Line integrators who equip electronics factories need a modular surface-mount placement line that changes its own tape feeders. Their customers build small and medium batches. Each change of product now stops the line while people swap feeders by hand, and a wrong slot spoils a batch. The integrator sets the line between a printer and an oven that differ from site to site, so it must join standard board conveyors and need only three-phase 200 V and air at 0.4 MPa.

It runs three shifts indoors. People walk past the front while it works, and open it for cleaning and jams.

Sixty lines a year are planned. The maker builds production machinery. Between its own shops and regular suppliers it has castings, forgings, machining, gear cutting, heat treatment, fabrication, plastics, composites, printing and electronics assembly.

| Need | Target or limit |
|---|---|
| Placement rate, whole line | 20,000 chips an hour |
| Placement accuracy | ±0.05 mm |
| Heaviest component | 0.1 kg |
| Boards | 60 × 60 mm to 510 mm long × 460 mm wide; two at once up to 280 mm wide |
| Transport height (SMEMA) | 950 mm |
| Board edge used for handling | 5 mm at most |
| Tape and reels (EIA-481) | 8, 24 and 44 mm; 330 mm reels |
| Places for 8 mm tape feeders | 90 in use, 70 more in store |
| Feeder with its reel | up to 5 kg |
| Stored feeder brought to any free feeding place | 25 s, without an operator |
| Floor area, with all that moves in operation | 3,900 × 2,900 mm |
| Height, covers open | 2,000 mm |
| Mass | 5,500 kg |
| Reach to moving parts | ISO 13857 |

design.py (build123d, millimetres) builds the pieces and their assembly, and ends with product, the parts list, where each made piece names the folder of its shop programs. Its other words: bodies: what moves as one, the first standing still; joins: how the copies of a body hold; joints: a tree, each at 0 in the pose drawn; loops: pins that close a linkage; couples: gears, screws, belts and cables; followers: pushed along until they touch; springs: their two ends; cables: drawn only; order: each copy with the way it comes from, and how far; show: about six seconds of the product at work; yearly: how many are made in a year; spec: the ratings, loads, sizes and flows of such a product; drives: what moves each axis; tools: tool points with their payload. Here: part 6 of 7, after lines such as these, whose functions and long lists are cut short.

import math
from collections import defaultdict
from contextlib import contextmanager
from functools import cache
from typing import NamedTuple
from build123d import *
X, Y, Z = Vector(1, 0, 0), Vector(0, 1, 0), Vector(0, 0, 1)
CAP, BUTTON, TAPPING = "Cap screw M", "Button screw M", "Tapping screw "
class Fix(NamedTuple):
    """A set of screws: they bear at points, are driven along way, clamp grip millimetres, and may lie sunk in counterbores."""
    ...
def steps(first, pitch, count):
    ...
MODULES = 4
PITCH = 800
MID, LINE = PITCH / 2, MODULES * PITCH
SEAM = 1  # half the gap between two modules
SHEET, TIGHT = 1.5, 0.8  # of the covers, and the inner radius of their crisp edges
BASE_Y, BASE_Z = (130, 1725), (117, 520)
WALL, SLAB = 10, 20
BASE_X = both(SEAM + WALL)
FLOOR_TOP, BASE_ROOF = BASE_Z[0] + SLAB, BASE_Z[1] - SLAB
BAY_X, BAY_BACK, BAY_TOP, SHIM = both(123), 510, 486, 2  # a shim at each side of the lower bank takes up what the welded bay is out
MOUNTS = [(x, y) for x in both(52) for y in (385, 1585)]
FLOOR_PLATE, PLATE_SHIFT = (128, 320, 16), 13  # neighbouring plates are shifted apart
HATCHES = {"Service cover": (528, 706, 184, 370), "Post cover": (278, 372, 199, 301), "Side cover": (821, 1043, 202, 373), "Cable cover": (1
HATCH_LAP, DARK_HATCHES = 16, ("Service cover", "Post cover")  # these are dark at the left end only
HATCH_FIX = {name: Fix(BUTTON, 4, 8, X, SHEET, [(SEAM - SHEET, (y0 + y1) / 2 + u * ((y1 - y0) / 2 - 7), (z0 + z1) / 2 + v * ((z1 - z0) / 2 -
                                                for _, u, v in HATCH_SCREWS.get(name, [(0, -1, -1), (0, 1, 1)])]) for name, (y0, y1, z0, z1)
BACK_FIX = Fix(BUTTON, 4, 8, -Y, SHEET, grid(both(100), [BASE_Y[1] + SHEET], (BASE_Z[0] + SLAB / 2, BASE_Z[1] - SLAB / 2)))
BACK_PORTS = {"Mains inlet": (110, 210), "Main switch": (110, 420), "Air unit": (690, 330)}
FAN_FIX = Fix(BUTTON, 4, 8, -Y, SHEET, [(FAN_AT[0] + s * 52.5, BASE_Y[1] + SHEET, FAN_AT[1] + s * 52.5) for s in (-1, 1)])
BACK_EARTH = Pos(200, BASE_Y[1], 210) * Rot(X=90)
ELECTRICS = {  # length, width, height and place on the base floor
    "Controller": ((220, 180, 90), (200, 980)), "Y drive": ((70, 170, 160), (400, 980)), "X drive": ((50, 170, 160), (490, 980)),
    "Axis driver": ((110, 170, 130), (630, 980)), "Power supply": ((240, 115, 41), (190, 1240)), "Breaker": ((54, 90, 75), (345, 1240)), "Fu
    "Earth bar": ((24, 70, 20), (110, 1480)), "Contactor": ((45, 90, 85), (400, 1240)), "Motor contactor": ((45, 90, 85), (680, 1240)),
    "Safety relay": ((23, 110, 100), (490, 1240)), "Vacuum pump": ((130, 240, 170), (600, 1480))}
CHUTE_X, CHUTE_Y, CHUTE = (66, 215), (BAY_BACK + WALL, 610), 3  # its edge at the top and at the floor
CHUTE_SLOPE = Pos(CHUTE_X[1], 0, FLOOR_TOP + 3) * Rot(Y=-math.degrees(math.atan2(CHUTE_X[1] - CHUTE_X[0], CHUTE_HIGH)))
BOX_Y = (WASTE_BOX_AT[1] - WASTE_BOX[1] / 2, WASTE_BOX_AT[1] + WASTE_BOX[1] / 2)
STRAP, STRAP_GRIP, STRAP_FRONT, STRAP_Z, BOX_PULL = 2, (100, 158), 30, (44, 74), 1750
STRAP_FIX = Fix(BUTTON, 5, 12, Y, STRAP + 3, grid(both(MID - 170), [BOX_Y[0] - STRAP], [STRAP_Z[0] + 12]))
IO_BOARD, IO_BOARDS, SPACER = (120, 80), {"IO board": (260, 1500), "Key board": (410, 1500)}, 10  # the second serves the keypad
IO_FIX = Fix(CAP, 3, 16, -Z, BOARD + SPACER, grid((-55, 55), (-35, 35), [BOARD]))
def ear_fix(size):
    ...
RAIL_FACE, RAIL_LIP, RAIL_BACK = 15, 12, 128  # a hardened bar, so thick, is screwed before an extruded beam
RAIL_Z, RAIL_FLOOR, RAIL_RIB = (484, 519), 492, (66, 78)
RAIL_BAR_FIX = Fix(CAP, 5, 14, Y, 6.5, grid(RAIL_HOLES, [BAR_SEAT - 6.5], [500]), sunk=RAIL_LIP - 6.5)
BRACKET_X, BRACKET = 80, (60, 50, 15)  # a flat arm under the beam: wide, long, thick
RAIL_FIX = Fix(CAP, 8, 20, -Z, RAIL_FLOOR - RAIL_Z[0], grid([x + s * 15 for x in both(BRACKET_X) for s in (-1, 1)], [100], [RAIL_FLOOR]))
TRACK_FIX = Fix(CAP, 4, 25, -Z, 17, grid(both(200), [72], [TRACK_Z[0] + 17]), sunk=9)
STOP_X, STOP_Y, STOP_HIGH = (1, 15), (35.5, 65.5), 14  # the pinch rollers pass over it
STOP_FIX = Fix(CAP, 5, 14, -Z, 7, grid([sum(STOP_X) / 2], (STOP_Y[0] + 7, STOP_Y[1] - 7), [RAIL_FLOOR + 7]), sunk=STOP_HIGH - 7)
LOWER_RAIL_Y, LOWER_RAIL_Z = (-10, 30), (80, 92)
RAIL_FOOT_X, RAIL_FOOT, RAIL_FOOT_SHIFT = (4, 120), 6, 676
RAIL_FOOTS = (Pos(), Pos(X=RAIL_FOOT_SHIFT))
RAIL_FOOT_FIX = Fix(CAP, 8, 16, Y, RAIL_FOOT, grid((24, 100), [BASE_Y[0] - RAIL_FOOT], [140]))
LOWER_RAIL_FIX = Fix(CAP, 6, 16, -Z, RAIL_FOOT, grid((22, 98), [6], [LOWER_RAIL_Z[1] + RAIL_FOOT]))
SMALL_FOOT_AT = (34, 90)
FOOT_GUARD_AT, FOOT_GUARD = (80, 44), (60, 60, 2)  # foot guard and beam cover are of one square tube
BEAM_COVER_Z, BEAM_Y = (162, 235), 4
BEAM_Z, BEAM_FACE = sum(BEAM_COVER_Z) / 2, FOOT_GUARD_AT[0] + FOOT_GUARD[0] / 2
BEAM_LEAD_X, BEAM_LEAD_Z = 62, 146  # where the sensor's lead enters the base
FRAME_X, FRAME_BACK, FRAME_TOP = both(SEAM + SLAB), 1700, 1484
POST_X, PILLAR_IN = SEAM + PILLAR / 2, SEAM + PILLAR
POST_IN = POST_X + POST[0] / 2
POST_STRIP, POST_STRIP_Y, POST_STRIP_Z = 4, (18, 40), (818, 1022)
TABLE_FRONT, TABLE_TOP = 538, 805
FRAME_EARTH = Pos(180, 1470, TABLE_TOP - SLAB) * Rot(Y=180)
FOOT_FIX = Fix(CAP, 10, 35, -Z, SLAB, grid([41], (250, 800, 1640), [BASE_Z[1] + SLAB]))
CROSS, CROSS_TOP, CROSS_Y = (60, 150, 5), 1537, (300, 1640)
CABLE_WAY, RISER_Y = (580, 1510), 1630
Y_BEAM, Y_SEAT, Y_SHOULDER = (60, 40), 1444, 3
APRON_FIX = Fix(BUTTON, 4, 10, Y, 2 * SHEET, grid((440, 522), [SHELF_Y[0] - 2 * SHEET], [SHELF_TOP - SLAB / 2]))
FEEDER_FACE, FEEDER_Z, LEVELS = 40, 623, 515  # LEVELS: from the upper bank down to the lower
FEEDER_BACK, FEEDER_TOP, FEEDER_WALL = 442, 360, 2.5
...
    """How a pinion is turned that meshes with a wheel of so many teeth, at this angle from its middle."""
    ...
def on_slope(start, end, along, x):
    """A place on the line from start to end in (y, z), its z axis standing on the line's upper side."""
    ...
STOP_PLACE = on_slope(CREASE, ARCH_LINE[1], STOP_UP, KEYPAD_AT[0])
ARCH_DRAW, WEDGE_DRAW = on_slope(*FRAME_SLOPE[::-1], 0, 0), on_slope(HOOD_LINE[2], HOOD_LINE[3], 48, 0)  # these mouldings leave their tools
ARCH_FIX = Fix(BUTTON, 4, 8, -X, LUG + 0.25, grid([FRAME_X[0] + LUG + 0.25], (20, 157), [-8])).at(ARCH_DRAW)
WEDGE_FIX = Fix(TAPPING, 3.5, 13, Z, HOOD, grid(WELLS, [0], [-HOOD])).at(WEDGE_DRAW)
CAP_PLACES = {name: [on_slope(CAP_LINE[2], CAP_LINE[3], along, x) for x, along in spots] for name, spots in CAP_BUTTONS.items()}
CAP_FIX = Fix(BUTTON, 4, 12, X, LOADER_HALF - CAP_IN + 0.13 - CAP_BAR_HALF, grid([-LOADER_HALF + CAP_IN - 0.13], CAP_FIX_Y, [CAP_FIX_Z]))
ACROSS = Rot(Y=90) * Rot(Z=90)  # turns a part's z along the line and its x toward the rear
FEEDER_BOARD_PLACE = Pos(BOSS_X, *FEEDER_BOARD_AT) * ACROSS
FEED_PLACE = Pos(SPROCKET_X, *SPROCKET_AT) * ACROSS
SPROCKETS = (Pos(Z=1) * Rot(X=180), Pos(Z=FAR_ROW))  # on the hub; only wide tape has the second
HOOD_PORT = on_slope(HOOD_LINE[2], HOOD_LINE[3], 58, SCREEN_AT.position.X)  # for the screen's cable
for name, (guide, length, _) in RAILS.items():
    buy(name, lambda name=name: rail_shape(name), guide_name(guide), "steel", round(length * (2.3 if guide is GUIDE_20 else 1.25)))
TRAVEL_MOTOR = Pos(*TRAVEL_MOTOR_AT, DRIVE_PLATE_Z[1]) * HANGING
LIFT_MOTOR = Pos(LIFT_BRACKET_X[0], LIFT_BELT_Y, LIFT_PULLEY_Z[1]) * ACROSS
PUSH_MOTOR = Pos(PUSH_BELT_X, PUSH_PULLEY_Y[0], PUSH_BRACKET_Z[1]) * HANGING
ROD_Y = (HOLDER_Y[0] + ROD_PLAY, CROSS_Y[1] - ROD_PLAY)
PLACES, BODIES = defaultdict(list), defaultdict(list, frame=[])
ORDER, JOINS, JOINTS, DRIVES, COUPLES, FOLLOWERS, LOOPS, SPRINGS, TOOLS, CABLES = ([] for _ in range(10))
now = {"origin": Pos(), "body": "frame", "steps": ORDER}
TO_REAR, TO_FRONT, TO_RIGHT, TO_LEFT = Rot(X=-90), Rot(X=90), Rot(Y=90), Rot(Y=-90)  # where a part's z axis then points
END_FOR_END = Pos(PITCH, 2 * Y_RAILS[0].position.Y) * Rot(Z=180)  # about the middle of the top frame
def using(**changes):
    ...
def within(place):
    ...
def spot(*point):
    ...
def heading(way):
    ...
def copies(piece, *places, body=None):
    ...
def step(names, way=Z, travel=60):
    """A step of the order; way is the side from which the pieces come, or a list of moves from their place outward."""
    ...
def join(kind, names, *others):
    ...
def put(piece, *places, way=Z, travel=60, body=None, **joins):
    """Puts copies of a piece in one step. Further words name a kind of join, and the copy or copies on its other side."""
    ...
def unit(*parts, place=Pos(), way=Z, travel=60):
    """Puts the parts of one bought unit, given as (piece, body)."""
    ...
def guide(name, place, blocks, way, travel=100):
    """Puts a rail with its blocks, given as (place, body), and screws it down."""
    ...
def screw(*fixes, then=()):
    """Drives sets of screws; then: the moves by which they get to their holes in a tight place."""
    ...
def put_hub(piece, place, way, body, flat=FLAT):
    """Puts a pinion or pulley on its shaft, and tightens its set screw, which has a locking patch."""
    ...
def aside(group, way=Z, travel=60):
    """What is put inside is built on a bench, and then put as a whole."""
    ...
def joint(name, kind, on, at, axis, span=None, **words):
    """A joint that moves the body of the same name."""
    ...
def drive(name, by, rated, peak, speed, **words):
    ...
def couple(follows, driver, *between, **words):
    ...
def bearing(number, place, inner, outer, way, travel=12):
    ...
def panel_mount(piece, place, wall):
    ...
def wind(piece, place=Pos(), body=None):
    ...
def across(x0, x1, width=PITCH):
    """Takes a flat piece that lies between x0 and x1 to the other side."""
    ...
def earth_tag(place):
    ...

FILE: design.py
def io_board(x, y, z):
    place = Pos(x, y, z + SPACER)
    put("Board spacer", *(Pos(u, v, z) for u, v, _ in IO_FIX.at(place).points))
    put("IO board", place)
    screw(IO_FIX.at(place))


# ================================================================ Assembly: base and banks
def fit_bank(bank, title):
    """Returns its front comb."""
    put(f"{title} bank plate")
    front = put(f"{title} comb", bank.front_comb)
    screw(bank.comb_fix.at(bank.front_comb))
    put(f"{title} left cheek", way=-X)
    screw(bank.plate_fix)
    put(f"{title} bank wall")
    if bank is UPPER:
        with aside(f"top comb {len(PLACES['Upper bank plate'])}"):
            top = put("Upper comb", bank.top_comb)
            put("Locating pin", *(Pos(at) for at in BAFFLE_PINS), travel=15, press=top)
    else:
        put("Lower comb", bank.top_comb)
    screw(bank.wall_fix, bank.top_fix)
    put(f"{title} socket strip", way=-Y)
    screw(bank.socket_fix)
    put(f"{title} right cheek", way=X)
    screw(bank.plate_fix.mirrored(), bank.wall_fix.mirrored(), bank.top_fix.mirrored())
    if bank is UPPER:
        for piece, fix in (("Tape slide", TAPE_SLIDE_FIX), ("Tape hood", TAPE_HOOD_FIX)):
            put(piece, way=Y)
            screw(fix)
    return front


def fit_base(n):
    """Returns the front comb of the lower bank."""
    inward = {MOUNTS[0][0]: Pos(X=PLATE_SHIFT * (n > 1)), MOUNTS[-1][0]: Rot(Z=180) * Pos(X=PLATE_SHIFT * (n < MODULES))}
    with aside(f"base {n}", Z, 200):
        floor = put("Base floor")
        sides = [put("Base side", place, way=way, weld=floor) for place, way in ((Pos(), -X), (across(SEAM, BASE_X[0]), X))]
        bulkhead = put("Bulkhead", weld=[floor, *sides])
        front = put("Base front", way=-Y, weld=[floor, *sides])
        walls = put("Bay wall", Pos(), across(BAY_X[0] - WALL, BAY_X[0]), weld=[floor, front, bulkhead])
        slopes = put("Chute side", CHUTE_SLOPE, Pos(PITCH, sum(CHUTE_Y)) * Rot(Z=180) * CHUTE_SLOPE, way=Y, weld=bulkhead)
        put("Chute back", way=Y, weld=[floor, *slopes])
        put("Base top", weld=[*sides, front, bulkhead, *walls])
        put("Rail bracket", Pos(), across(BRACKET_X, BRACKET_X), way=-Y, weld=front)
        for pad in ("Post pad", "Bracket pad"):
            put(pad, way=-Y, weld=front)
        put("Box stop", way=-Z, weld=floor)
        put("Nut M20", *(Pos(x, y, BASE_Z[0] - 18) for x, y in MOUNTS), way=-Z)
        put("Levelling mount", *(Pos(x, y, FLOOR_PLATE[2]) for x, y in MOUNTS), way=-Z)
        put("Floor plate", *(Pos(x, y) * inward[x] for x, y in MOUNTS), way=-Z, travel=20)
    for name, (size, at) in ELECTRICS.items():
        put(name, Pos(*at, FLOOR_TOP), travel=400)
        screw(ear_fix(size).at(Pos(*at, FLOOR_TOP)))
    for at in IO_BOARDS.values():
        io_board(*at, FLOOR_TOP)
    with aside(f"base back {n}", Y):
        put("Base back")
        put("Fan", way=-Y)
        screw(FAN_FIX)
        earth_tag(BACK_EARTH)
        put("Nut M5", BACK_EARTH * Pos(Z=-SHEET - 4.7), way=Y, travel=15)
        for name, (x, z) in BACK_PORTS.items():
            panel_mount(name, Pos(x, BASE_Y[1] + SHEET, z) * TO_REAR, SHEET)
    screw(BACK_FIX)
    with aside(f"lower bank {n}", -Y, 480):
        front_comb = fit_bank(LOWER, "Lower")
    put("Bay shim", Pos(), across(BAY_X[0], BAY_X[0] + SHIM), way=-Y, travel=320)
    screw(BAY_FIX, BAY_FIX.mirrored())
    feet, covers, sides = [], [], (Pos(), Pos(PITCH, 2 * BEAM_Y) * Rot(Z=180))
    for title, place, x, turn in zip(("left", "right"), RAIL_FOOTS, (0, PITCH - 2 * FOOT_GUARD_AT[0]), sides):
        with aside(f"{title} rail foot {n}", -Y):
            feet.append(put("Rail foot", place))
            guard = put("Foot guard", Pos(X=x), weld=feet[-1])
            covers.append(put("Beam cover", turn, weld=guard))
            put("Small grommet", Pos(x + FOOT_GUARD_AT[0], FOOT_GUARD_AT[1] + FOOT_GUARD[1] / 2, BEAM_LEAD_Z) * TO_REAR, way=Y, travel=15, press=guard)
            put("Nut M12", place * Pos(*SMALL_FOOT_AT, LOWER_RAIL_Z[1] - 10.8), way=-Z)
            put("Levelling foot", place * Pos(*SMALL_FOOT_AT), way=-Z)
    screw(RAIL_FOOT_FIX.at(*RAIL_FOOTS))
    for foot, place in zip(feet, RAIL_FOOTS):
        put("Lead bush", place * Pos(BEAM_LEAD_X, BASE_Y[0] - RAIL_FOOT, BEAM_LEAD_Z) * TO_FRONT, way=-Y, travel=20, press=[foot, front])
    put("Lower rail", way=-Y)
    screw(LOWER_RAIL_FIX.at(*RAIL_FOOTS))
    for cover, turn in zip(covers, sides):
        with within(turn):
            put("Beam sensor", Pos(BEAM_FACE, BEAM_Y, BEAM_Z) * TO_RIGHT, way=X, travel=36)
            put("Sensor nut", Pos(BEAM_FACE - FOOT_GUARD[2], BEAM_Y, BEAM_Z) * TO_LEFT, way=[-X * 33, Z * 60])
            put("Tube plug", Pos(FOOT_GUARD_AT[0], BEAM_Y, BEAM_COVER_Z[1]), travel=15, press=cover)
    with using(body=f"waste box {n}"), aside(f"waste box with strap {n}", -Y, BOX_PULL):
        put("Waste box")
        put("Pull strap", way=-Y)
        screw(STRAP_FIX)
        put("Nut M5", *(Pos(x, y + STRAP_FIX.grip, z) * TO_REAR for x, y, z in STRAP_FIX.points), way=Y, travel=15)
    joint(f"waste box {n}", "slide", "frame", (MID, BOX_Y[1], 0), -Y, [0, BOX_PULL], loose=True, **({"after": {"loader travel": PITCH}} if n == 1 else {}))
    return front_comb


# ================================================================ Assembly: module
def fit_frame(n):
    """Returns the left Y beam and the two cross beams."""
    with aside(f"frame {n}", Z, 100):
        shelf = put("Shelf")
        sides = [put("Side frame", place, way=way, weld=shelf) for place, way in ((Pos(), -X), (across(SEAM, FRAME_X[0]), X))]
        put("Table", way=Y, weld=sides)
        beams = []
        right = (across(FRAME_X[0], FRAME_X[0] + 40), across(POST_X, POST_X), across(POST_IN, POST_IN + POST_STRIP), END_FOR_END)
        for plate, (foot, post, strip, beam) in zip(sides, ([Pos()] * 4, right)):
            put("Frame foot", foot, way=-Z, weld=plate)
            put("Post strip", strip, way=-Y, weld=put("Post", post, way=-Y, weld=plate))
            beams.append(put("Y beam", beam, weld=plate))
        crosses = put("Cross beam", Pos(), END_FOR_END, travel=160, weld=sides + beams)
    screw(FOOT_FIX, FOOT_FIX.mirrored(), then=[Z * 300, Y * FRAME_BACK])
    for piece in ("Left pillar", "Right pillar"):
        put(piece, way=-Y)
    screw(PILLAR_FIX, PILLAR_FIX.mirrored())
    put("Cable bush", Pos(CABLE_WAY[0], CROSS_Y[0], CABLE_WAY[1]) * TO_REAR, way=-Y, travel=70, glue=crosses[0])
    earth_tag(FRAME_EARTH)
    return beams[0], crosses


def fit_cutter(n):
    name = f"cutter {n}"
    put("Anvil")
    screw(ANVIL_FIX)
    with aside(f"tape cutter {n}", [Z * 25, -Y * 720]):
        cylinder = unit(("Cutter cylinder", None), ("Cutter ram", name))
        with using(body=name):
            put("Blade carrier", way=-Y)
            screw(CARRIER_FIX)
            put("Blade", BLADE_AT, way=-Z)
            screw(BLADE_FIX)
    for place, out in ((Pos(), -X), (Pos(PITCH, sum(BLADE_GUIDE_Y)) * Rot(Z=180), X)):
        put("Blade guide", place, way=[out * 10, Z * 100, -out * 100, -Y * 720])
    screw(BLADE_GUIDE_FIX, BLADE_GUIDE_FIX.mirrored(), CYLINDER_FIX)
    joint(name, "slide", "frame", (MID, BLADE_Y[1], BLADE_Z), -Y, [0, CUT_STROKE])
    drive(name, cylinder, 500, 500, 200)


def fit_conveyor_side(plate, face, inward, pulley_body, bar_body):
    """Puts the bearing, pulley, idlers, clamp bar, ledge and belt on a side plate. Returns the clamp bar."""
    turn = TO_REAR if inward.Y > 0 else TO_FRONT
    place = Pos(PULLEY_AT[0], face, PULLEY_AT[1]) * turn
    inner, outer = bearing(6802, place * Pos(Z=-5), pulley_body, None, inward)
    join("press", outer, plate)
    put("Belt pulley", place, way=inward, travel=20, body=pulley_body, press=inner)
    put("Belt idler", *(Pos(x, face, IDLER_Z) * turn for x in IDLER_X), way=inward, travel=20)
    put("Bar stud", *(Pos(x, face, z) * turn for x, _, z in BAR_STUDS), way=inward, travel=20)
    edge = STRIPS[inward.Y < 0]
    bar = put("Clamp bar", edge, way=[Z * KEYHOLE, inward * 20], body=bar_body)
    joint(bar_body, "slide", now["body"], (MID, face, LEDGE_TOP), Z, [0, CLAMP_STROKE])
    put("Belt ledge", edge, travel=20)
    screw(LEDGE_FIX.at(edge))
    wind("Conveyor belt", Pos(Y=face + inward.Y * (FLAT_BELT[0] / 2 + 0.5)))
    return bar


def fit_conveyors(n):
    lanes, lift_plates = [f"{n}{letter}" for letter in "ab"], {}
    for lane, origin in zip(lanes, LANES):
        name = f"board lift {lane}"
        with within(origin * Pos(*LIFT_AT)):
            cylinder = unit(("Lift cylinder", None), ("Lift ram", name), way=-Z, travel=40)
            screw(LIFT_FIX)
            with using(body=name):
                plate = lift_plates[lane] = put("Lift plate")
                screw(LIFT_PLATE_FIX)
                put("Support pin", *(Pos(x, y, LIFT_PLATE_Z + LIFT_PLATE[2]) for x, y in SUPPORT_PINS), magnet=plate)
            joint(name, "slide", "frame", (0, 0, TABLE_TOP), Z, [0, LIFT_STROKE])
            drive(name, cylinder, 200, 300, 100, brake=True)
    for k, rail in enumerate(WIDTH_RAILS):
        guide("X rail", rail, [(LANES[0] * WIDTH_BLOCKS[k], f"width {lanes[0]}"), (LANES[1] * WIDTH_BLOCKS[1 - k], f"width {lanes[1]}")], Z)
    parts = {}
    for lane, origin, out in zip(lanes, LANES, (X, -X)):
        way_in = [Z * 160, Y * 100, out * PITCH]  # through the right side frame
        with within(origin):
            with aside(f"fixed side {lane}", way_in):
                plate = put("Fixed side")
                put("Shaft bush", Pos(PITCH - PULLEY_AT[0], LANE_EDGE, PULLEY_AT[1]) * TO_FRONT, way=-Y, press=plate)
                put("Screw bush", Pos(PITCH - WIDTH_SCREW_AT[0], LANE_EDGE, WIDTH_SCREW_AT[1]) * TO_FRONT, way=-Y, press=plate)
                motor = unit(("Belt motor", None), ("Belt motor shaft", f"belt {lane}"), place=BELT_MOTOR_AT, way=-Y)
                screw(NEMA_FIX.at(BELT_MOTOR_AT))
                put("Board sensor", *BOARD_SENSORS, way=Y)
                screw(BOARD_SENSOR_FIX.at(*BOARD_SENSORS))
                bars = {"fixed": fit_conveyor_side(plate, LANE_EDGE, Y, f"belt {lane}", f"fixed bar {lane}")}
                put("Clamp strip", STRIPS[0])
                screw(STRIP_FIX.at(STRIPS[0]))
            screw(FIXED_SIDE_FIX)
            with using(body=f"width {lane}"):
                with aside(f"moving side {lane}", way_in):
                    plate = put("Moving side")
                    put("Side foot", *WIDTH_BLOCKS, way=-Y)
                    screw(SIDE_FOOT_FIX.at(*WIDTH_BLOCKS))
                    nut = put("Width nut", NUT_AT, way=-Y)
                    screw(NUT_FIX.at(NUT_AT))
                    bars["moving"] = fit_conveyor_side(plate, MOVING_EDGE, -Y, f"sliding pulley {lane}", f"moving bar {lane}")
                    put("Clamp strip", STRIPS[1])
                    screw(STRIP_FIX.at(STRIPS[1]))
                screw(WIDTH_BLOCK_FIX.at(*WIDTH_BLOCKS), then=[Z * 150])
            parts[lane] = motor, nut
            FOLLOWERS.extend({"joint": f"{title} bar {lane}", "between": [bar, lift_plates[lane]], "toward": -1} for title, bar in bars.items())
    for lane, other, origin in zip(lanes, lanes[::-1], LANES):
        (motor, nut), belt, width, shut = parts[lane], f"belt {lane}", f"width {lane}", LANE_RANGE[0] - LANE_WIDTH
        with within(origin):
            put("Hex shaft", BELT_MOTOR_AT * Pos(Z=-46), way=Y, travel=720, body=belt, press=motor[1])  # the motor's collar clamps it; it is drawn out to change a belt
            stepper = unit(("Width motor", None), ("Width screw", f"width screw {lane}"), place=WIDTH_MOTOR_AT, way=-Y, travel=680)
            screw(NEMA_FIX.at(WIDTH_MOTOR_AT), then=[Y * 40, -X * 60, Z * 150])
            axle = (PULLEY_AT[0], MOVING_EDGE, PULLEY_AT[1])
            joint(belt, "hinge", "frame", BELT_MOTOR_AT.position, Y)
            joint(width, "slide", "frame", WIDTH_BLOCKS[0].position, Y, [shut, LANE_RANGE[1] - LANE_WIDTH], after={f"width {other}": shut})
            joint(f"width screw {lane}", "hinge", "frame", WIDTH_MOTOR_AT.position, Y)
            joint(f"sliding pulley {lane}", "slide", belt, axle, Y, [shut, LANE_RANGE[1] - LANE_WIDTH])
            LOOPS.append({"between": [width, f"sliding pulley {lane}"], "at": spot(*axle), "axis": heading(Y)})
            couple(f"width screw {lane}", width, stepper[1], nut, ratio=-360 / LEAD, unit=True)
            drive(belt, motor, 0.4, 0.45, 1400)
            drive(width, stepper, 150, 250, 30)


def fit_table(n):
    fit_conveyors(n)
    place = Pos(*PART_CAMERA_AT, TABLE_TOP)
    put("Part camera", place)
    screw(PART_CAMERA_FIX.at(place))
    with within(Pos(*STOCKER_AT)):
        put("Stocker stand")
        screw(STAND_FIX)
        put("Nozzle stocker", travel=20)
        put("Stocker lid", travel=20)
        screw(STOCKER_FIX)


def fit_gantry(n, beam, crosses):
    y_axis, x_axis, along = f"gantry y {n}", f"gantry x {n}", Pos(Y=HEAD_AT[1])
    put("Y scale", way=-Z, glue=beam)
    for cross, place in zip(crosses, (Pos(), END_FOR_END)):
        with within(place):
            put("Y bumper", *(Pos(x, CROSS_Y[0] + CROSS[0] + Y_BUMPER[1] / 2, Y_SLIDE_TOP - Y_BUMPER[2] / 2) for x in Y_BUMPER_X), way=Y, glue=cross)
    for rail, blocks in zip(Y_RAILS, Y_BLOCKS):
        guide("Y rail", rail, [(along * place, y_axis) for place in blocks], -Z)
    with within(along), using(body=y_axis):
        with aside(f"gantry {n}", [-Z * 60, Y * 1300]):
            slide = put("Y slide")
            put("Y reader", Y_READER)
            screw(READER_FIX.at(Y_READER))
            put("X scale", way=-Z, glue=slide)
            for rail, blocks in zip(X_RAILS, X_BLOCKS):
                guide("X rail", rail, [(Pos(X=HEAD_AT[0]) * place, x_axis) for place in blocks], -Z)
            flat_motor = copies("Magnet track") + copies("X coil", Pos(X=HEAD_AT[0]), body=x_axis)
            step(flat_motor, -Z)
            screw(MAGNET_FIX)
            with within(Pos(X=HEAD_AT[0])), using(body=x_axis):
                with aside(f"x slide {n}", -Z):
                    plate = put("Head seat")
                    put("Head dowel", *(Pos(x, SEAT_Y[1], z) * TO_FRONT for x, z in HEAD_PINS), way=-Y, press=plate)
                    put("Seat rib", way=Y)
                    screw(RIB_SEAT_FIX)
                    put("X slide")
                    put("X reader", X_READER)
                    screw(SEAT_FIX, RIB_TOP_FIX, READER_FIX.at(X_READER))
                screw(X_BLOCK_FIX, X_COIL_FIX)
        screw(Y_BLOCK_FIX, then=[-Z * 100])
        for x, (stop, bumper) in ((X, (Pos(), Pos())), (-X, (across(*X_STOP_X), across(X_STOP_X[1], X_STOP_X[1] + X_BUMPER)))):
            put("X bumper", bumper, way=x, glue=put("X stop", stop, way=-Z))
        screw(X_STOP_FIX, X_STOP_FIX.mirrored())
        put("Insulator", travel=150)
    with aside(f"shaft motor {n}", Z, 150):
        shaft_motor = copies("Magnet rod", Pos(MID, ROD_Y[0], COIL_Z) * TO_REAR) + copies("Y coil", along, body=y_axis)
        step(shaft_motor)
        for place, way in ((Pos(), -Y), (END_FOR_END, Y)):
            put("Rod holder", place, way=way, clamp=shaft_motor[0])
        with within(along), using(body=y_axis):
            put("Cooler", way=X)
            put("Chain bracket", way=-X)
            screw(COOLER_FIX, CHAIN_FIX)
    screw(HOLDER_FIX, HOLDER_FIX.at(END_FOR_END), then=[-Z * 100])
    screw(PINCH_FIX, PINCH_FIX.at(END_FOR_END))
    with within(along), using(body=y_axis):
        screw(COIL_FIX, then=[-Z * 100])
    joint(y_axis, "slide", "frame", (MID, HEAD_AT[1] + GANTRY_MID, Y_SEAT), Y, [y - HEAD_AT[1] for y in Y_TRAVEL])
    joint(x_axis, "slide", y_axis, (HEAD_AT[0], HEAD_AT[1] + GANTRY_MID, Y_SLIDE_BOTTOM), X, [x - HEAD_AT[0] for x in X_TRAVEL])
    drive(y_axis, shaft_motor, 260, 1000, 2500)
    drive(x_axis, flat_motor, 100, 300, 2000)


def loose_half(place, way, body, first=False):
    """Puts the C-spring and the loose half of a split pinion whose fast half stands at place, before that or after it. Returns the spring."""
    parts = [("Scissor spring", place), ("Scissor pinion", place * Rot(Z=-2 * SCISSOR))]
    names = {piece: put(piece, at, way=way, body=body) for piece, at in (parts[::-1] if first else parts)}
    join("press", *names.values())
    return names["Scissor spring"]

def fit_rotor(n):
    """Returns the shaft, the index wheel, the turn wheel and its belt, and the pinion and the valve spool of the working spindle."""
    index, turn, stroke, valve = f"head index {n}", f"nozzle turn {n}", f"spindle stroke {n}", f"valve stem {n}"
    drum = put("Drum")
    put("Guide bush", *(Pos(x, y, DRUM_Z[0]) for x, y in NOZZLE_SPOTS), way=-Z, travel=12, press=drum)
    put("Lid dowel", Pos(LID_DOWEL) * Pos(Z=-6), travel=12, press=drum)
    shaft = put("Rotor shaft", Pos(Z=SHAFT_Z[0]), press=drum)
    stems = []
    for k, angle in enumerate(VALVE_ANGLES):
        with within(Rot(Z=angle) * Pos(Z=VALVE_Z) * TO_RIGHT):
            spring = put("Valve spring", Pos(Z=VALVE_FLOOR), travel=22)
            stems.append(put("Valve spool", travel=12, body=index if k else valve))
            put("Valve bush", Pos(Z=DRUM_D / 2 - VALVE_BUSH[2]), travel=8, press=drum)
            if not k:
                SPRINGS.append({"copy": spring, "from": [index, spot(0, 0, VALVE_FLOOR)], "to": [valve, spot(0, 0, SPOOL_END)]})
    with aside(f"drum lid {n}", Z, 150):
        lid = put("Drum lid")
        put("Guide bush", *(Pos(x, y, DRUM_Z[1]) for x, y in NOZZLE_SPOTS), travel=12, press=lid)
    screw(LID_FIX)
    springs = put("Spindle spring", *(Pos(x, y, DRUM_Z[1] + LID) for x, y in NOZZLE_SPOTS))
    bodies, places = [f"spindle {n}.{k + 1}" for k in range(NOZZLES)], [Pos(at) * meshing(angle, SUN) for at, angle in zip(NOZZLE_SPOTS, NOZZLE_ANGLES)]
    pinions, spindles = [], []
    for body, place in zip(bodies, places):
        with using(body=body), aside(f"{body} with pinion", Z, 130):
            fast = place * Pos(Z=SPINDLE_GEAR) * Rot(Z=SCISSOR)
            pinions.append(put("Spindle pinion", fast))
            join("press", loose_half(fast, -Z, body), pinions[-1])
            spindles.append(put("Spindle", place * Pos(Z=SPINDLE_Z[0]), way=-Z, glue=pinions[-1]))
    step([copies("Thrust washer", Pos(x, y, DRUM_Z[0] - THRUST), body=index if k else stroke)[0] for k, (x, y) in enumerate(NOZZLE_SPOTS)], -Z)
    holders, nozzles = ([copies(piece, place * Pos(Z=z), body=body)[0] for place, body in zip(places, bodies)] for piece, z in (("Nozzle holder", SPINDLE_Z[0] - 4), ("Nozzle", NOZZLE_TIP)))
    step(holders, -Z)
    step(nozzles, -Z)
    with using(body=turn), aside(f"sun {n}", Z, 120):
        sun = put("Sun gear", Pos(Z=SUN_Z[0]))
        turn_wheel = put("Turn wheel", Pos(Z=TURN_WHEEL_Z), glue=sun)
        join("press", bearing(6803, Pos(Z=SUN_Z[0]), index, turn, -Z)[1], sun)
        put("Sun spacer", Pos(Z=SUN_Z[0] + SUN_BEARING[1]), body=index)
        join("press", bearing(6803, Pos(Z=SUN_TOP - SUN_BEARING[1]), index, turn, Z)[1], sun)
    belt = wind("Turn belt", body=f"gantry x {n}")  # it can't pass the index wheel, and goes on first
    put("Shaft key", way=X, travel=20)
    index_wheel = put("Index wheel", Pos(Z=INDEX_WHEEL_Z))
    for k, (body, at) in enumerate(zip(bodies, NOZZLE_SPOTS)):
        join("glue", holders[k], spindles[k])
        join("press", holders[k], nozzles[k])  # its spring clip holds it, and the stocker strips it off
        if not k:
            joint(stroke, "slide", index, (*at, DRUM_Z[1]), Z, [-STROKE, 0])
            with within(RELEASE_AT):
                joint(valve, "slide", index, (STEM_FACE, 0, VALVE_Z), X, [-STEM_STROKE, 0])
            TOOLS.append({"on": nozzles[k], "at": spot(*at, NOZZLE_TIP), "payload_kg": 0.1})
            SPRINGS.append({"copy": springs[k], "from": [index, spot(*at, DRUM_Z[1] + LID)], "to": [body, spot(*at, SPINDLE_GEAR)]})
        joint(body, "hinge", index if k else stroke, (*at, DRUM_Z[1]), Z)
        couple(body, turn, pinions[k], sun, ratio=-SUN / PINION)
    return shaft, index_wheel, turn_wheel, belt, pinions[0], stems[0]


def fit_head(n):
    carriage, index, turn, stroke = f"gantry x {n}", f"head index {n}", f"nozzle turn {n}", f"nozzle z {n}"
    with within(Pos(*HEAD_AT)), using(body=carriage):
        put("Mark camera", way=Y)
        screw(MARK_CAMERA_FIX)
        with aside(f"head {n}", [-Y * 30, Z * 20, -Y * 600]):
            shelf = put("Head shelf")
            join("press", bearing(6903, Pos(Z=HEAD_SHELF_Z[0]), index, carriage, -Z)[1], shelf)
            put("Shelf spacer", Pos(Z=HEAD_SHELF_Z[0] + SHELF_BEARING[1]), body=index)
            join("press", bearing(6903, Pos(Z=HEAD_SHELF_Z[1] - SHELF_BEARING[1]), index, carriage, Z)[1], shelf)
            motors, pinions = [], []
            for name, place, piece, z in zip((f"index motor {n}", f"turn motor {n}"), HEAD_MOTORS, ("Motor pinion", "Turn pulley"), (INDEX_WHEEL_Z, TURN_WHEEL_Z)):
                phase = meshing(MOTOR_ANGLES[0], WHEEL) * Rot(Z=-SCISSOR)
                motors.append(copies("Head motor", place * HANGING) + copies("Head motor shaft", place * phase * HANGING, body=name))
                step(motors[-1])
                screw(HEAD_MOTOR_FIX.at(place))
                seated = place * Pos(Z=z - MOTOR_SEAT) * phase
                spring = piece == "Motor pinion" and loose_half(seated * Pos(Z=GEAR_FACE) * Rot(X=180), -Z, name, first=True)
                pinions.append(put_hub(piece, seated, -Z, name))
                if spring:
                    join("press", spring, pinions[-1])
                joint(name, "hinge", carriage, place.position, Z)
            with using(body=index):
                with aside(f"rotor {n}", -Z):
                    shaft, index_wheel, turn_wheel, belt, spindle, stem = fit_rotor(n)
                put("Shaft nut", Pos(Z=HEAD_SHELF_Z[1]))
                put("Rotary joint", Pos(Z=SHAFT_Z[1]), press=shaft)
            put("Solenoid valve")
            screw(SOLENOID_FIX)
            with aside(f"z motor {n}", -Y):
                z_motor = unit(("Z motor", carriage), ("Z rod", stroke))
                with using(body=stroke):
                    finger = put("Z finger", way=-Z)
                    screw(FINGER_FIX)
            screw(Z_MOTOR_FIX)
            with aside(f"release arm {n}", -Y):
                put("Release arm")
                solenoid = unit(("Release solenoid", carriage), ("Release plunger", f"release {n}"), place=RELEASE_AT, way=-Z)
                put("Pocket camera", way=-Z)
                screw(RELEASE_FIX.at(RELEASE_AT), POCKET_CAMERA_FIX)
            screw(RELEASE_ARM_FIX)
            with aside(f"head back {n}", Y):
                put("Head back")
                put("Head spacer", *(Pos(x, HEAD_BACK_Y[0], z) * TO_FRONT for x, _, z in HEAD_BOARD_FIX.at(HEAD_BOARD_AT).points), way=-Y)
                put("Head board", HEAD_BOARD_AT, way=-Y)
                put("Side camera", way=-Y)
                screw(HEAD_BOARD_FIX.at(HEAD_BOARD_AT), SIDE_CAMERA_FIX)
            screw(HEAD_SHELF_FIX)
            with aside(f"head cover {n}", -Y, 90):
                put("Head cover")
                put("Head handle", way=-Y)
                screw(HANDLE_FIX)
            screw(HEAD_COVER_FIX, HEAD_COVER_FIX.mirrored(0))
        put("Head lock", Pos(0, HEAD_BACK_Y[0], HEAD_LOCK_Z) * TO_FRONT, way=-Y)
        joint(index, "hinge", carriage, (0, 0, HEAD_SHELF_Z[0]), Z)
        joint(turn, "hinge", index, (0, 0, SUN_Z[0]), Z)
        joint(stroke, "slide", carriage, (0, Z_MOTOR_Y, HEAD_SHELF_Z[0]), Z, [-STROKE, 0])
        with within(RELEASE_AT):
            joint(f"release {n}", "slide", carriage, (DRUM_D, 0, VALVE_Z), -X, [0, RELEASE_STROKE])
    couple(f"index motor {n}", index, pinions[0], index_wheel, ratio=-WHEEL / PINION)
    couple(f"turn motor {n}", turn, pinions[1], turn_wheel, belt=belt)
    FOLLOWERS.append({"joint": f"spindle stroke {n}", "between": [spindle, finger], "toward": 1})
    FOLLOWERS.append({"joint": f"valve stem {n}", "between": [stem, solenoid[1]], "toward": 1})
    drive(index, motors[0], 0.36, 1.1, 4500)
    drive(turn, motors[1], 0.36, 1.1, 4500, **{"with": index})
    drive(stroke, z_motor, 9, 27, 1000)
    drive(f"release {n}", solenoid, 3, 3, 400)


def fit_covers(n):
    hood = f"hood {n}"
    put("Apron", way=-Y)
    put("Apron plate", way=-Y)
    screw(APRON_FIX)
    put("Guard baffle")
    screw(BAFFLE_FIX)
    put("Guard block", Pos(), way=X)
    screw(GUARD_BLOCK_FIX)
    put("Guard block", Pos(PITCH, 0, 2 * 1085) * Rot(Y=180), way=-X)
    screw(GUARD_BLOCK_FIX.mirrored())
    put("Switch arm", way=-X)
    screw(SWITCH_ARM_FIX)
    put("Hood switch", way=-Y)
    screw(HOOD_SWITCH_FIX)
    put("Left arch", way=Plane(ARCH_DRAW).z_dir, travel=200)
    with aside(f"right arch {n}", Plane(ARCH_DRAW).z_dir, 200):
        arch = put("Right arch")
        put("Keypad", Pos(KEYPAD_AT[0], NOSE_FACE, KEYPAD_AT[1]) * TO_FRONT, way=-Y, glue=arch)
        panel_mount("Stop button", STOP_PLACE, SKIN)
    for fix in (ARCH_FIX, ARCH_FIX.mirrored()):
        screw(fix, then=[-fix.way * 120])
    put("Guard", way=-Y)
    screw(GUARD_FIX, GUARD_FIX.mirrored())
    put("Rear cover", way=Y)
    screw(REAR_FIX, REAR_FIX.mirrored())
    put("Top edge", Pos(), END_FOR_END, travel=80)
    with aside(f"roof {n}"):
        put("Roof")
        panel_mount("Beacon", Pos(*BEACON_AT, ROOF_Z), SHEET)
    screw(ROOF_FIX.at(*HINGES))
    with using(body=hood), aside(f"hood with screen {n}"):
        put("Screen wedge")
        join("glue", *unit(("Screen", None), ("Display", None), place=SCREEN_AT, way=-Y))
        screw(SCREEN_FIX.at(SCREEN_AT))
        shell = put("Hood", way=-Z)
        put("Grommet", HOOD_PORT, way=-Plane(HOOD_PORT).z_dir, travel=20, press=shell)
        screw(WEDGE_FIX)
        put("Hood handle", way=-Y)
        screw(HOOD_HANDLE_FIX)
        put("Light bar", way=-Y, glue=shell)
        put("Hood trim", on_slope(*HOOD_LINE[1:3], 4, 112), way=-Y, glue=shell)
        put("Switch magnet", way=Y, glue=shell)
        put("Hood bar", way=-Z)
        hinges = [unit(("Hinge base", "frame"), ("Hinge leaf", hood), place=place) for place in HINGES]
        screw(LEAF_FIX.at(*HINGES))
    screw(HINGE_FIX.at(*HINGES))
    joint(hood, "hinge", "frame", (HINGE_X[0], HINGE_Y, ROOF_Z + HINGE_R), -X, [0, HOOD_OPEN], holds_by=hinges[0])


def fit_module(n):
    """Returns the front comb of its bank."""
    beam, crosses = fit_frame(n)
    fit_cutter(n)
    fit_table(n)
    with aside(f"upper bank {n}", [Z * 370, Y * FRAME_BACK]):
        front_comb = fit_bank(UPPER, "Upper")
    screw(BANK_FIX)
    fit_gantry(n, beam, crosses)
    fit_head(n)
    fit_covers(n)
    return front_comb


# ================================================================ Assembly: feeders
def fit_feeder(kind, wheel=None, roller=None, lock="Lock plunger"):
    """Returns its plunger and its two motors. wheel, roller: the bodies of its sprockets and of its film roller, where these are listed as axes."""
    lane = FEEDER_KINDS[kind][1]
    with within(FEED_PLACE):
        motor = unit(("Feed motor", None), ("Wide feed hub" if lane is WIDE else "Feed hub", wheel))
        with using(body=wheel or now["body"]):
            for place in SPROCKETS if lane is WIDE else SPROCKETS[:1]:
                put("Sprocket", place, way=Plane(place).z_dir, travel=10)
                screw(SPROCKET_FIX.at(place))
    case = put({NARROW: "Feeder case", MEDIUM: "Bright feeder case", WIDE: "Wide feeder case"}[lane], way=-X, travel=70, glue=motor[0])
    put("Locating pin", *(Pos(PIN_X, FEEDER_BACK, z) * TO_REAR for z in FEEDER_PINS), way=Y, travel=15, press=case)
    put(f"{lane.name} tape guide", way=[Z * 0.5, X * 60])
    film_motor = unit(("Film motor", None), ("Film motor shaft", roller), place=Pos(0, *FILM_AT) * ACROSS, way=X)
    join("glue", film_motor[0], case)
    put("Film roller", Pos(FILM_ROLLER_X[0], *FILM_AT) * ACROSS, way=X, body=roller, press=film_motor[1])
    put("Pinch roller", Pos(PINCH_ROLLER_X[0], *PINCH_AT) * ACROSS, way=X)
    put("Film spring", WIRE_PLACE, way=X, glue=case)
    put("Feeder board", FEEDER_BOARD_PLACE, way=X, travel=60)
    screw(lane.guide_fix, FEEDER_BOARD_FIX.at(FEEDER_BOARD_PLACE))
    plunger = put(lock, Pos(*PLUNGER_AT, 0), way=-Z, travel=15)
    for strip in ("front", "lamp panel"):
        put(f"{kind.capitalize()} {strip}", way=-Y, travel=15, glue=case)
    put({NARROW: "Narrow grip", MEDIUM: "Broad grip", WIDE: "Wide grip"}[lane], way=-Y, travel=10)
    screw(GRIP_FIX)
    put(f"Reel {lane.reel}", Pos(1 + FEEDER_WALL, *REEL_AT) * ACROSS, way=X, travel=60)
    put(f"Reel shaft {lane.reel}", Pos(REEL_BOSS, *REEL_AT) * ACROSS, way=X, travel=55)
    return plunger, motor, film_motor


def fit_feeders(n, front_combs):
    wheel, roller = f"sprocket {n}", f"film roller {n}"
    for bank, set_up, front_comb in zip((UPPER, LOWER), SET_UPS[n - 1], front_combs):
        x = bank.first
        for kind, count in set_up:
            if kind is None:
                x += count * SLOT_PITCH
                continue
            for x in steps(x, FEEDER_KINDS[kind][0], count):
                with within(Pos(x, FEEDER_FACE, bank.z)):
                    with aside(f"feeder {len(PLACES['Feed motor']) + 1}", -Y, FEEDER_BACK + PIN_OUT + FEEDER_FACE):
                        plunger, motor, film_motor = fit_feeder(kind, wheel, roller)
                    join("snap", plunger, front_comb)  # a detent: its sprung nose drops behind the comb
                    if wheel:
                        joint(wheel, "hinge", "frame", (SPROCKET_X, *SPROCKET_AT), X)
                        drive(wheel, motor, 0.15, 0.3, 180)
                        joint(roller, "hinge", "frame", (FILM_ROLLER_X[0], *FILM_AT), X)
                        drive(roller, film_motor, 0.03, 0.05, 480)
                        wire_feeder(FEEDER_KINDS[kind][1])
                        wheel = roller = None
            x += FEEDER_KINDS[kind][0]


# ================================================================ Assembly: loader
def fit_rails():
    """Returns the lengths of the main rail, and the position belt."""
    origins = [Pos(X=k * PITCH) for k in range(MODULES)]
    beams = put("Rail beam", *origins, way=-Y, travel=120)
    screw(RAIL_FIX.at(*origins))
    rails = [put("Left rail end", way=-Y, travel=20)]
    rails += [put("Main rail", place, way=-Y, travel=20) for place in origins[:-1]]
    rails.append(put("Right rail end", origins[-1], way=-Y, travel=20))
    screw(RAIL_BAR_FIX.at(*origins))
    belt = put("Position belt", way=[-Y * 10, Z * 40], glue=beams)
    put("Power track", *origins)
    screw(TRACK_FIX.at(*origins))
    return rails, belt


def fit_loader_frame():
    floor = put("Loader floor")
    sides = (Pos(), Pos(X=2 * UPRIGHT_X))
    posts = put("Rear upright", *sides, weld=floor) + put("Front upright", *sides, weld=floor)
    put("Lift wall", way=-X, weld=[floor, posts[1], posts[3]])
    for place, post in zip(sides, posts):
        put("Knee", place, way=Y, weld=post)
    roof = put("Loader roof", weld=posts)
    put("Lift bracket", way=-Z, weld=roof)
    put("Cap bar", *(Pos(Y=y - CAP_FIX_Y[0]) for y in CAP_FIX_Y), weld=roof)
    for piece, z, way in (("Roller", LOADER_FLOOR, Z), ("Nut M10", LOADER_Z[0] - 8.4, -Z)):
        put(piece, *(Pos(x, LOWER_RAIL_Y[0] - ROLLER_D / 2, z) for x in (-LOWER_ROLLER_X, LOWER_ROLLER_X)), way=way)
    put("Loader drive", *LOADER_DRIVES)
    screw(ear_fix(LOADER_DRIVE).at(*LOADER_DRIVES))
    io_board(*LOADER_BOARD_AT, LOADER_Z[1])
    for name, (size, at) in LOADER_UNITS.items():
        put(name, Pos(*at, LOADER_Z[1]))
        screw(ear_fix(size).at(Pos(*at, LOADER_Z[1])))


def fit_wheel(rail):
    """The drive wheel and its motor on their sprung plate. Returns the motor."""
    press, wheel, rotor = "wheel press", "drive wheel", "travel motor"
    put("Drive plate")
    put("Spring seat", SPRING_SEATS[1])
    screw(SEAT_SCREWS.at(SPRING_SEATS[1]))
    motor = unit(("Travel motor", press), ("Travel motor shaft", rotor), place=TRAVEL_MOTOR)
    screw(TRAVEL_MOTOR_FIX)
    pulley = put_hub("Travel pulley", Pos(*TRAVEL_MOTOR_AT, TRAVEL_BELT_Z[0]), -Z, rotor)
    with within(Pos(0, WHEEL_Y)):
        put("Hub collar", Pos(Z=HUB_TOP), way=-Z)
        with aside("wheel", -Z):
            hub = put("Wheel hub", Pos(Z=TYRE_Z[0]), body=wheel)
            tyre = put("Tyre", Pos(Z=TYRE_Z[0]), way=-Z, body=wheel, glue=hub)
            rim = put_hub("Wheel pulley", Pos(Z=TRAVEL_BELT_Z[0] - 2), Z, wheel, flat=0.015)
            join("press", bearing(6000, Pos(Z=TYRE_Z[0]), press, wheel, -Z)[1], hub)
            put("Hub sleeve", Pos(Z=TYRE_Z[0] + 8))
            join("press", bearing(6000, Pos(Z=HUB_TOP - 8), press, wheel, Z)[1], hub)
        screw(Fix(CAP, 10, 70, Z, 0, [(0, 0, TYRE_Z[0])]))
        put("Nut M10", Pos(Z=DRIVE_PLATE_Z[1]), travel=15)
    joint(wheel, "hinge", press, (0, WHEEL_Y, TYRE_Z[0]), Z)
    joint(rotor, "hinge", press, TRAVEL_MOTOR.position, Z)
    couple(wheel, "loader travel", tyre, rail, friction=True)
    couple(rotor, wheel, pulley, rim, belt=wind("Travel belt"))
    return motor


def fit_carriage(rail, position_belt):
    loader, press = "loader travel", "wheel press"
    put("Carriage")
    for place, way in ((Pos(), -X), (Pos(X=2 * CARRIAGE_HALF + END_PLATE[1]), X)):
        put("Carriage end", place, way=way)
    screw(END_PLATE_FIX, END_PLATE_FIX.mirrored(0))
    guide("Wheel rail", WHEEL_GUIDE, [(WHEEL_GUIDE, press)], -Z)
    for title, s, place in zip(("right", "left"), (1, -1), ROLLER_BLOCKS):
        with aside(f"{title} roller block", -Z):
            put("Roller block", place)
            put("Roller", Pos(s * ROLLER_X, ROLLER_BLOCK_Y[0], RAIL_Z[1] + ROLLER_D / 2) * TO_FRONT, way=-Y, travel=20)
            put("Roller", Pos(s * PINCH_X, PINCH_Y, ROLLER_BLOCK_Z) * HANGING, way=-Z, travel=20)
    put("Power pickup", *PICKUPS, way=-Z)
    put("Keeper", *KEEPERS, way=-Z)
    encoder = unit(("Encoder", loader), ("Encoder pinion", "encoder"), way=-Z)
    put("Spring seat", SPRING_SEATS[0], way=-Z)
    screw(ROLLER_BLOCK_FIX.at(*ROLLER_BLOCKS), KEEPER_FIX.at(*KEEPERS), PICKUP_FIX.at(*PICKUPS), ENCODER_FIX, SEAT_SCREWS.at(SPRING_SEATS[0]))
    with using(body=press):
        with aside("drive plate", -Z):
            motor = fit_wheel(rail)
        screw(WHEEL_BLOCK_FIX)
    ends = [(SPRING_X, SPRING_Y[0] - 3, SPRING_Z), (SPRING_X, SPRING_Y[1] + 3, SPRING_Z)]
    spring = put("Wheel spring", Pos(ends[0]) * TO_REAR, way=X)
    SPRINGS.append({"copy": spring, "from": [loader, spot(*ends[0])], "to": [press, spot(*ends[1])]})
    joint(press, "slide", loader, WHEEL_GUIDE.position, Y, [-1, 0])
    joint("encoder", "hinge", loader, (0, ENCODER_Y, POSITION_BELT[2]), Z)
    couple("encoder", loader, encoder[1], position_belt, ratio=360 / (math.pi * ENCODER_PINION), unit=True)
    drive(loader, motor, 250, 280, 600, brake=True)  # motor and gearing give 500 N; the drive is limited to what the tyre passes


def fit_hand():
    """Returns the belt clamp."""
    push, name = "loader push", "loader claw"
    put("Push arm")
    put("Hand block", way=-X)
    screw(HAND_FIX)
    clamp = put("Push clamp", way=-X)
    screw(PUSH_CLAMP_FIX)
    slide = unit(("Claw motor", push), ("Claw table", name))
    screw(CLAW_MOTOR_FIX)
    with using(body=name):
        put("Claw", way=Y)
        screw(CLAW_FIX)
    joint(name, "slide", push, (LANE_X + 12, CLAW_FACE - 10, 900), Z, [0, CLAW_STROKE])
    drive(name, slide, 20, 30, 100)
    return clamp

def fit_lift():
    loader, lift, push, carried = "loader travel", "loader lift", "loader push", "carried feeder"
    for rail, blocks in zip(LIFT_RAILS, LIFT_BLOCKS):
        guide("Lift rail", rail, [(place, lift) for place in blocks], -X)
    idler = Pos(LIFT_BELT_X[1], LIFT_BELT_Y, LIFT_PULLEY_Z[0]) * TO_LEFT
    _, lift_idler = unit(("Lift idler stud", loader), ("Lift idler", "lift idler"), place=idler, way=-X)
    put("Nut M10", Pos(UPRIGHT_IN, LIFT_BELT_Y, LIFT_PULLEY_Z[0]) * TO_RIGHT, way=X, travel=15)
    lift_motor = unit(("Lift motor", loader), ("Lift motor shaft", "lift motor"), place=LIFT_MOTOR, way=-X)
    screw(LIFT_MOTOR_FIX)
    lift_pulley = put_hub("Lift pulley", LIFT_MOTOR * Pos(Z=LIFT_BELT_X[0] - LIFT_BRACKET_X[0]) * Rot(Z=180), X, "lift motor")
    with using(body=lift):
        with aside("transfer unit", -X):
            put("Transfer plate")
            lift_clamp = put("Lift clamp", way=X)
            tray, _ = put("Tray", *TRAYS, way=-X)
            TOOLS.append({"on": tray, "at": spot(LANE_X + 12, -320, FEEDER_Z), "payload_kg": 5})  # the tray bears the feeder; the claw only slides it
            screw(LIFT_CLAMP_FIX, TRAY_FIX.at(*TRAYS))
            guide("Push rail", PUSH_RAIL, [(PUSH_BLOCK, push)], -X)
            with within(PUSH_BRACKETS[0]), aside("push drive", -X):
                put("Motor bracket")
                push_motor = unit(("Push motor", lift), ("Push motor shaft", "push motor"), place=PUSH_BRACKETS[0].inverse() * PUSH_MOTOR)
                screw(PUSH_MOTOR_FIX)
                push_pulley = put_hub("Push pulley", Pos(PUSH_BELT_X, 0, PUSH_BELT_Z[0]), -Z, "push motor")
            put("Idler bracket", PUSH_BRACKETS[1], way=-X)
            screw(PUSH_BRACKET_FIX.at(*PUSH_BRACKETS))
            return_wheel = Pos(PUSH_BELT_X, PUSH_PULLEY_Y[1], PUSH_BELT_Z[1]) * HANGING
            _, push_idler = unit(("Push idler stud", lift), ("Push idler", "push idler"), place=return_wheel, way=-Z, travel=20)
            with using(body=push):
                with aside("hand", -X):
                    push_clamp = fit_hand()
                screw(PUSH_BLOCK_FIX)
        screw(LIFT_BLOCK_FIX)
    lift_belt, push_belt = wind("Lift belt"), wind("Push belt", body=lift)
    with using(body=carried), within(Pos(LANE_X, HELD_FACE, FEEDER_Z)):
        with aside("feeder in the loader", Y, 500):
            fit_feeder("narrow", lock="Pressed plunger")
        now["steps"][-1]["aside"] = {name: [0, 0, CLAW_STROKE] for name in BODIES["loader claw"]}  # the claw is raised for it
        joint(carried, "slide", lift, (0, 0, 0), Y, [0, PUSH_STROKE], comes_out=True)
        LOOPS.append({"type": "slot", "between": ["loader claw", carried], "at": spot(12, GRIP_LIP / 2 - GRIP_OUT, GRIP_Z[1] - 4), "axis": heading(X), "along": heading(Z)})
    joint(lift, "slide", loader, LIFT_BLOCKS[0][0].position, Z, [-LEVELS, 0])
    joint(push, "slide", lift, PUSH_BLOCK.position, Y, [0, PUSH_STROKE])
    for name, on, place, axis in (("lift motor", loader, LIFT_MOTOR, X), ("lift idler", loader, idler, X), ("push motor", lift, PUSH_MOTOR, Z), ("push idler", lift, return_wheel, Z)):
        joint(name, "hinge", on, place.position, axis)
    couple("lift motor", lift, lift_pulley, lift_clamp, belt=lift_belt, ratio=-360 / (30 * 5))
    couple("lift idler", "lift motor", lift_idler, lift_pulley, belt=lift_belt)
    couple("push motor", push, push_pulley, push_clamp, belt=push_belt, ratio=-360 / (24 * 3))
    couple("push idler", "push motor", push_idler, push_pulley, belt=push_belt)
    drive(lift, lift_motor, 240, 720, 300, brake=True)
    drive(push, push_motor, 100, 150, 500)  # limited to what a feeder bears


def fit_loader_covers():
    for title, way, place, x in (("left", -X, Pos(), -LOADER_IN), ("right", X, across(-LOADER_HALF, -LOADER_IN, 0), LOADER_IN - 3)):
        with aside(f"{title} loader panel", way):
            panel = put(f"{title.capitalize()} loader panel", place)
            for piece, (y0, y1, z0, z1) in [("Side pane", SIDE_WINDOW)] + [("Slit pane", SLIT)] * (title == "left"):
                put(piece, Pos(x, (y0 + y1) / 2, (z0 + z1) / 2) * ACROSS, way=-way, glue=panel)
        put("Loader skirt", place, way=way)
        put("Edge guard", Pos() if title == "left" else across(-LOADER_HALF - 3, -LOADER_HALF, 0), way=way)
        screw(*(fix if title == "left" else fix.mirrored(0) for fix in (LOADER_PANEL_FIX, SKIRT_FIX, EDGE_GUARD_FIX)))
    put("Toe plate", way=-Y)
    screw(TOE_FIX)
    for pod, place in zip(("Scanner pod", "Right scanner pod"), PODS):
        with within(place):
            put("Scanner", travel=100)
            put(pod, travel=220)
            screw(SCANNER_FIX, POD_FIX)
    with aside("loader front", [Z * 20, -Y * 120]):
        front = put("Loader front")
        put("Front pane", Pos(0, LOADER_FRONT + SHEET, sum(FRONT_WINDOW[2:]) / 2) * TO_REAR, way=Y, glue=front)
    screw(LOADER_FRONT_FIX, LOADER_FRONT_FIX.mirrored(0))
    with aside("loader cap"):
        cap = put("Loader cap")
        panel_mount("Beacon", Pos(0, LOADER_BEACON_Y, CAP_TOP), CAP_WALL)
        for piece, places in CAP_PLACES.items():
            for place in places:
                if piece in BUTTON_GUARDS:
                    put(BUTTON_GUARDS[piece][0], place, way=Plane(place).z_dir, travel=20)
                    panel_mount(piece, place * Pos(Z=1), CAP_WALL + 1)
                else:
                    panel_mount(piece, place, CAP_WALL)
        put("Cap lens", Pos(X=-LOADER_HALF, Z=LOADER_Z[1]) * Rot(Y=CAP_DRAFT) * Pos(0, *CAP_LENS_AT) * Rot(Z=180) * ACROSS, way=-X, glue=cap)
    screw(CAP_FIX, CAP_FIX.mirrored(0))


def fit_loader(rail, position_belt):
    with within(Pos(X=LOADER_X)), using(body="loader travel"):
        with aside("loader", -X, LOADER_X + 300):
            fit_loader_frame()
            fit_lift()
            with aside("carriage", Y, 100):
                fit_carriage(rail, position_belt)
            screw(CARRIAGE_FIX, CARRIAGE_FIX.mirrored(0))
            fit_loader_covers()
            put("Carriage cover", Pos(), across(*CARRIAGE_COVER_X, 0), way=-Z, travel=70)
            screw(CARRIAGE_COVER_FIX, CARRIAGE_COVER_FIX.mirrored(0))
        joint("loader travel", "slide", "frame", (0, RAIL_FACE, RAIL_Z[1]), X, [x - LOADER_X for x in LOADER_TRAVEL])
    for place in (Pos(), Pos(LINE, sum(STOP_Y)) * Rot(Z=180)):
        with within(place):
            put("End stop", way=-X)
            screw(STOP_FIX)


def fit_end(right):
    out = X if right else -X

    def lying(x0, x1):
        return across(x0, x1, LINE) if right else Pos()

    def fasten(*fixes):
        screw(*(fix.mirrored(LINE / 2) if right else fix for fix in fixes))
    for name in (*HATCHES, "Top strip"):
        put(f"Grey {name.lower()}" if right and name in DARK_HATCHES else name, lying(END_X, SEAM), way=out)
    panel = put("End panel", lying(END_X, SEAM), way=out)
    fasten(*HATCH_FIX.values(), TOP_STRIP_FIX, PANEL_FIX)
    overlay = put("End overlay", lying(END_X - OVERLAY, END_X), way=out)
    fasten(OVERLAY_FIX)
    pane = put("End pane", lying(END_X - PANE, END_X), way=out, glue=panel)
    facing = ACROSS if right else Rot(Z=180) * ACROSS
    if right:
        put("Right pocket", Pos(LINE + OVERLAY - END_X, *POCKET_AT[1]) * facing, way=out, glue=overlay)
    else:
        put("Left pocket", Pos(END_X - PANE, *POCKET_AT[0]) * facing, way=out, glue=pane)
        put("End band", Pos(END_X - OVERLAY - 0.1, sum(BAND_Y) / 2, sum(BAND_Z) / 2) * facing, way=out, glue=overlay)
        put("Cable duct", way=out)
        fasten(DUCT_FIX)
    put("Link box", Pos(LINE, 2 * LINK_BOX_FIX.points[0][1]) * Rot(Z=180) if right else Pos(), way=out)
    fasten(LINK_BOX_FIX)


def each_module(fit):
    results = []
    for n in range(1, MODULES + 1):
        with within(Pos(X=(n - 1) * PITCH)):
            results.append(fit(n))
    return results


def fit_line():
    lower_combs = each_module(fit_base)
    rails, position_belt = fit_rails()
    upper_combs = each_module(fit_module)
    each_module(lambda n: fit_feeders(n, (upper_combs[n - 1], lower_combs[n - 1])))
    fit_loader(rails[1], position_belt)
    fit_end(False)
    fit_end(True)
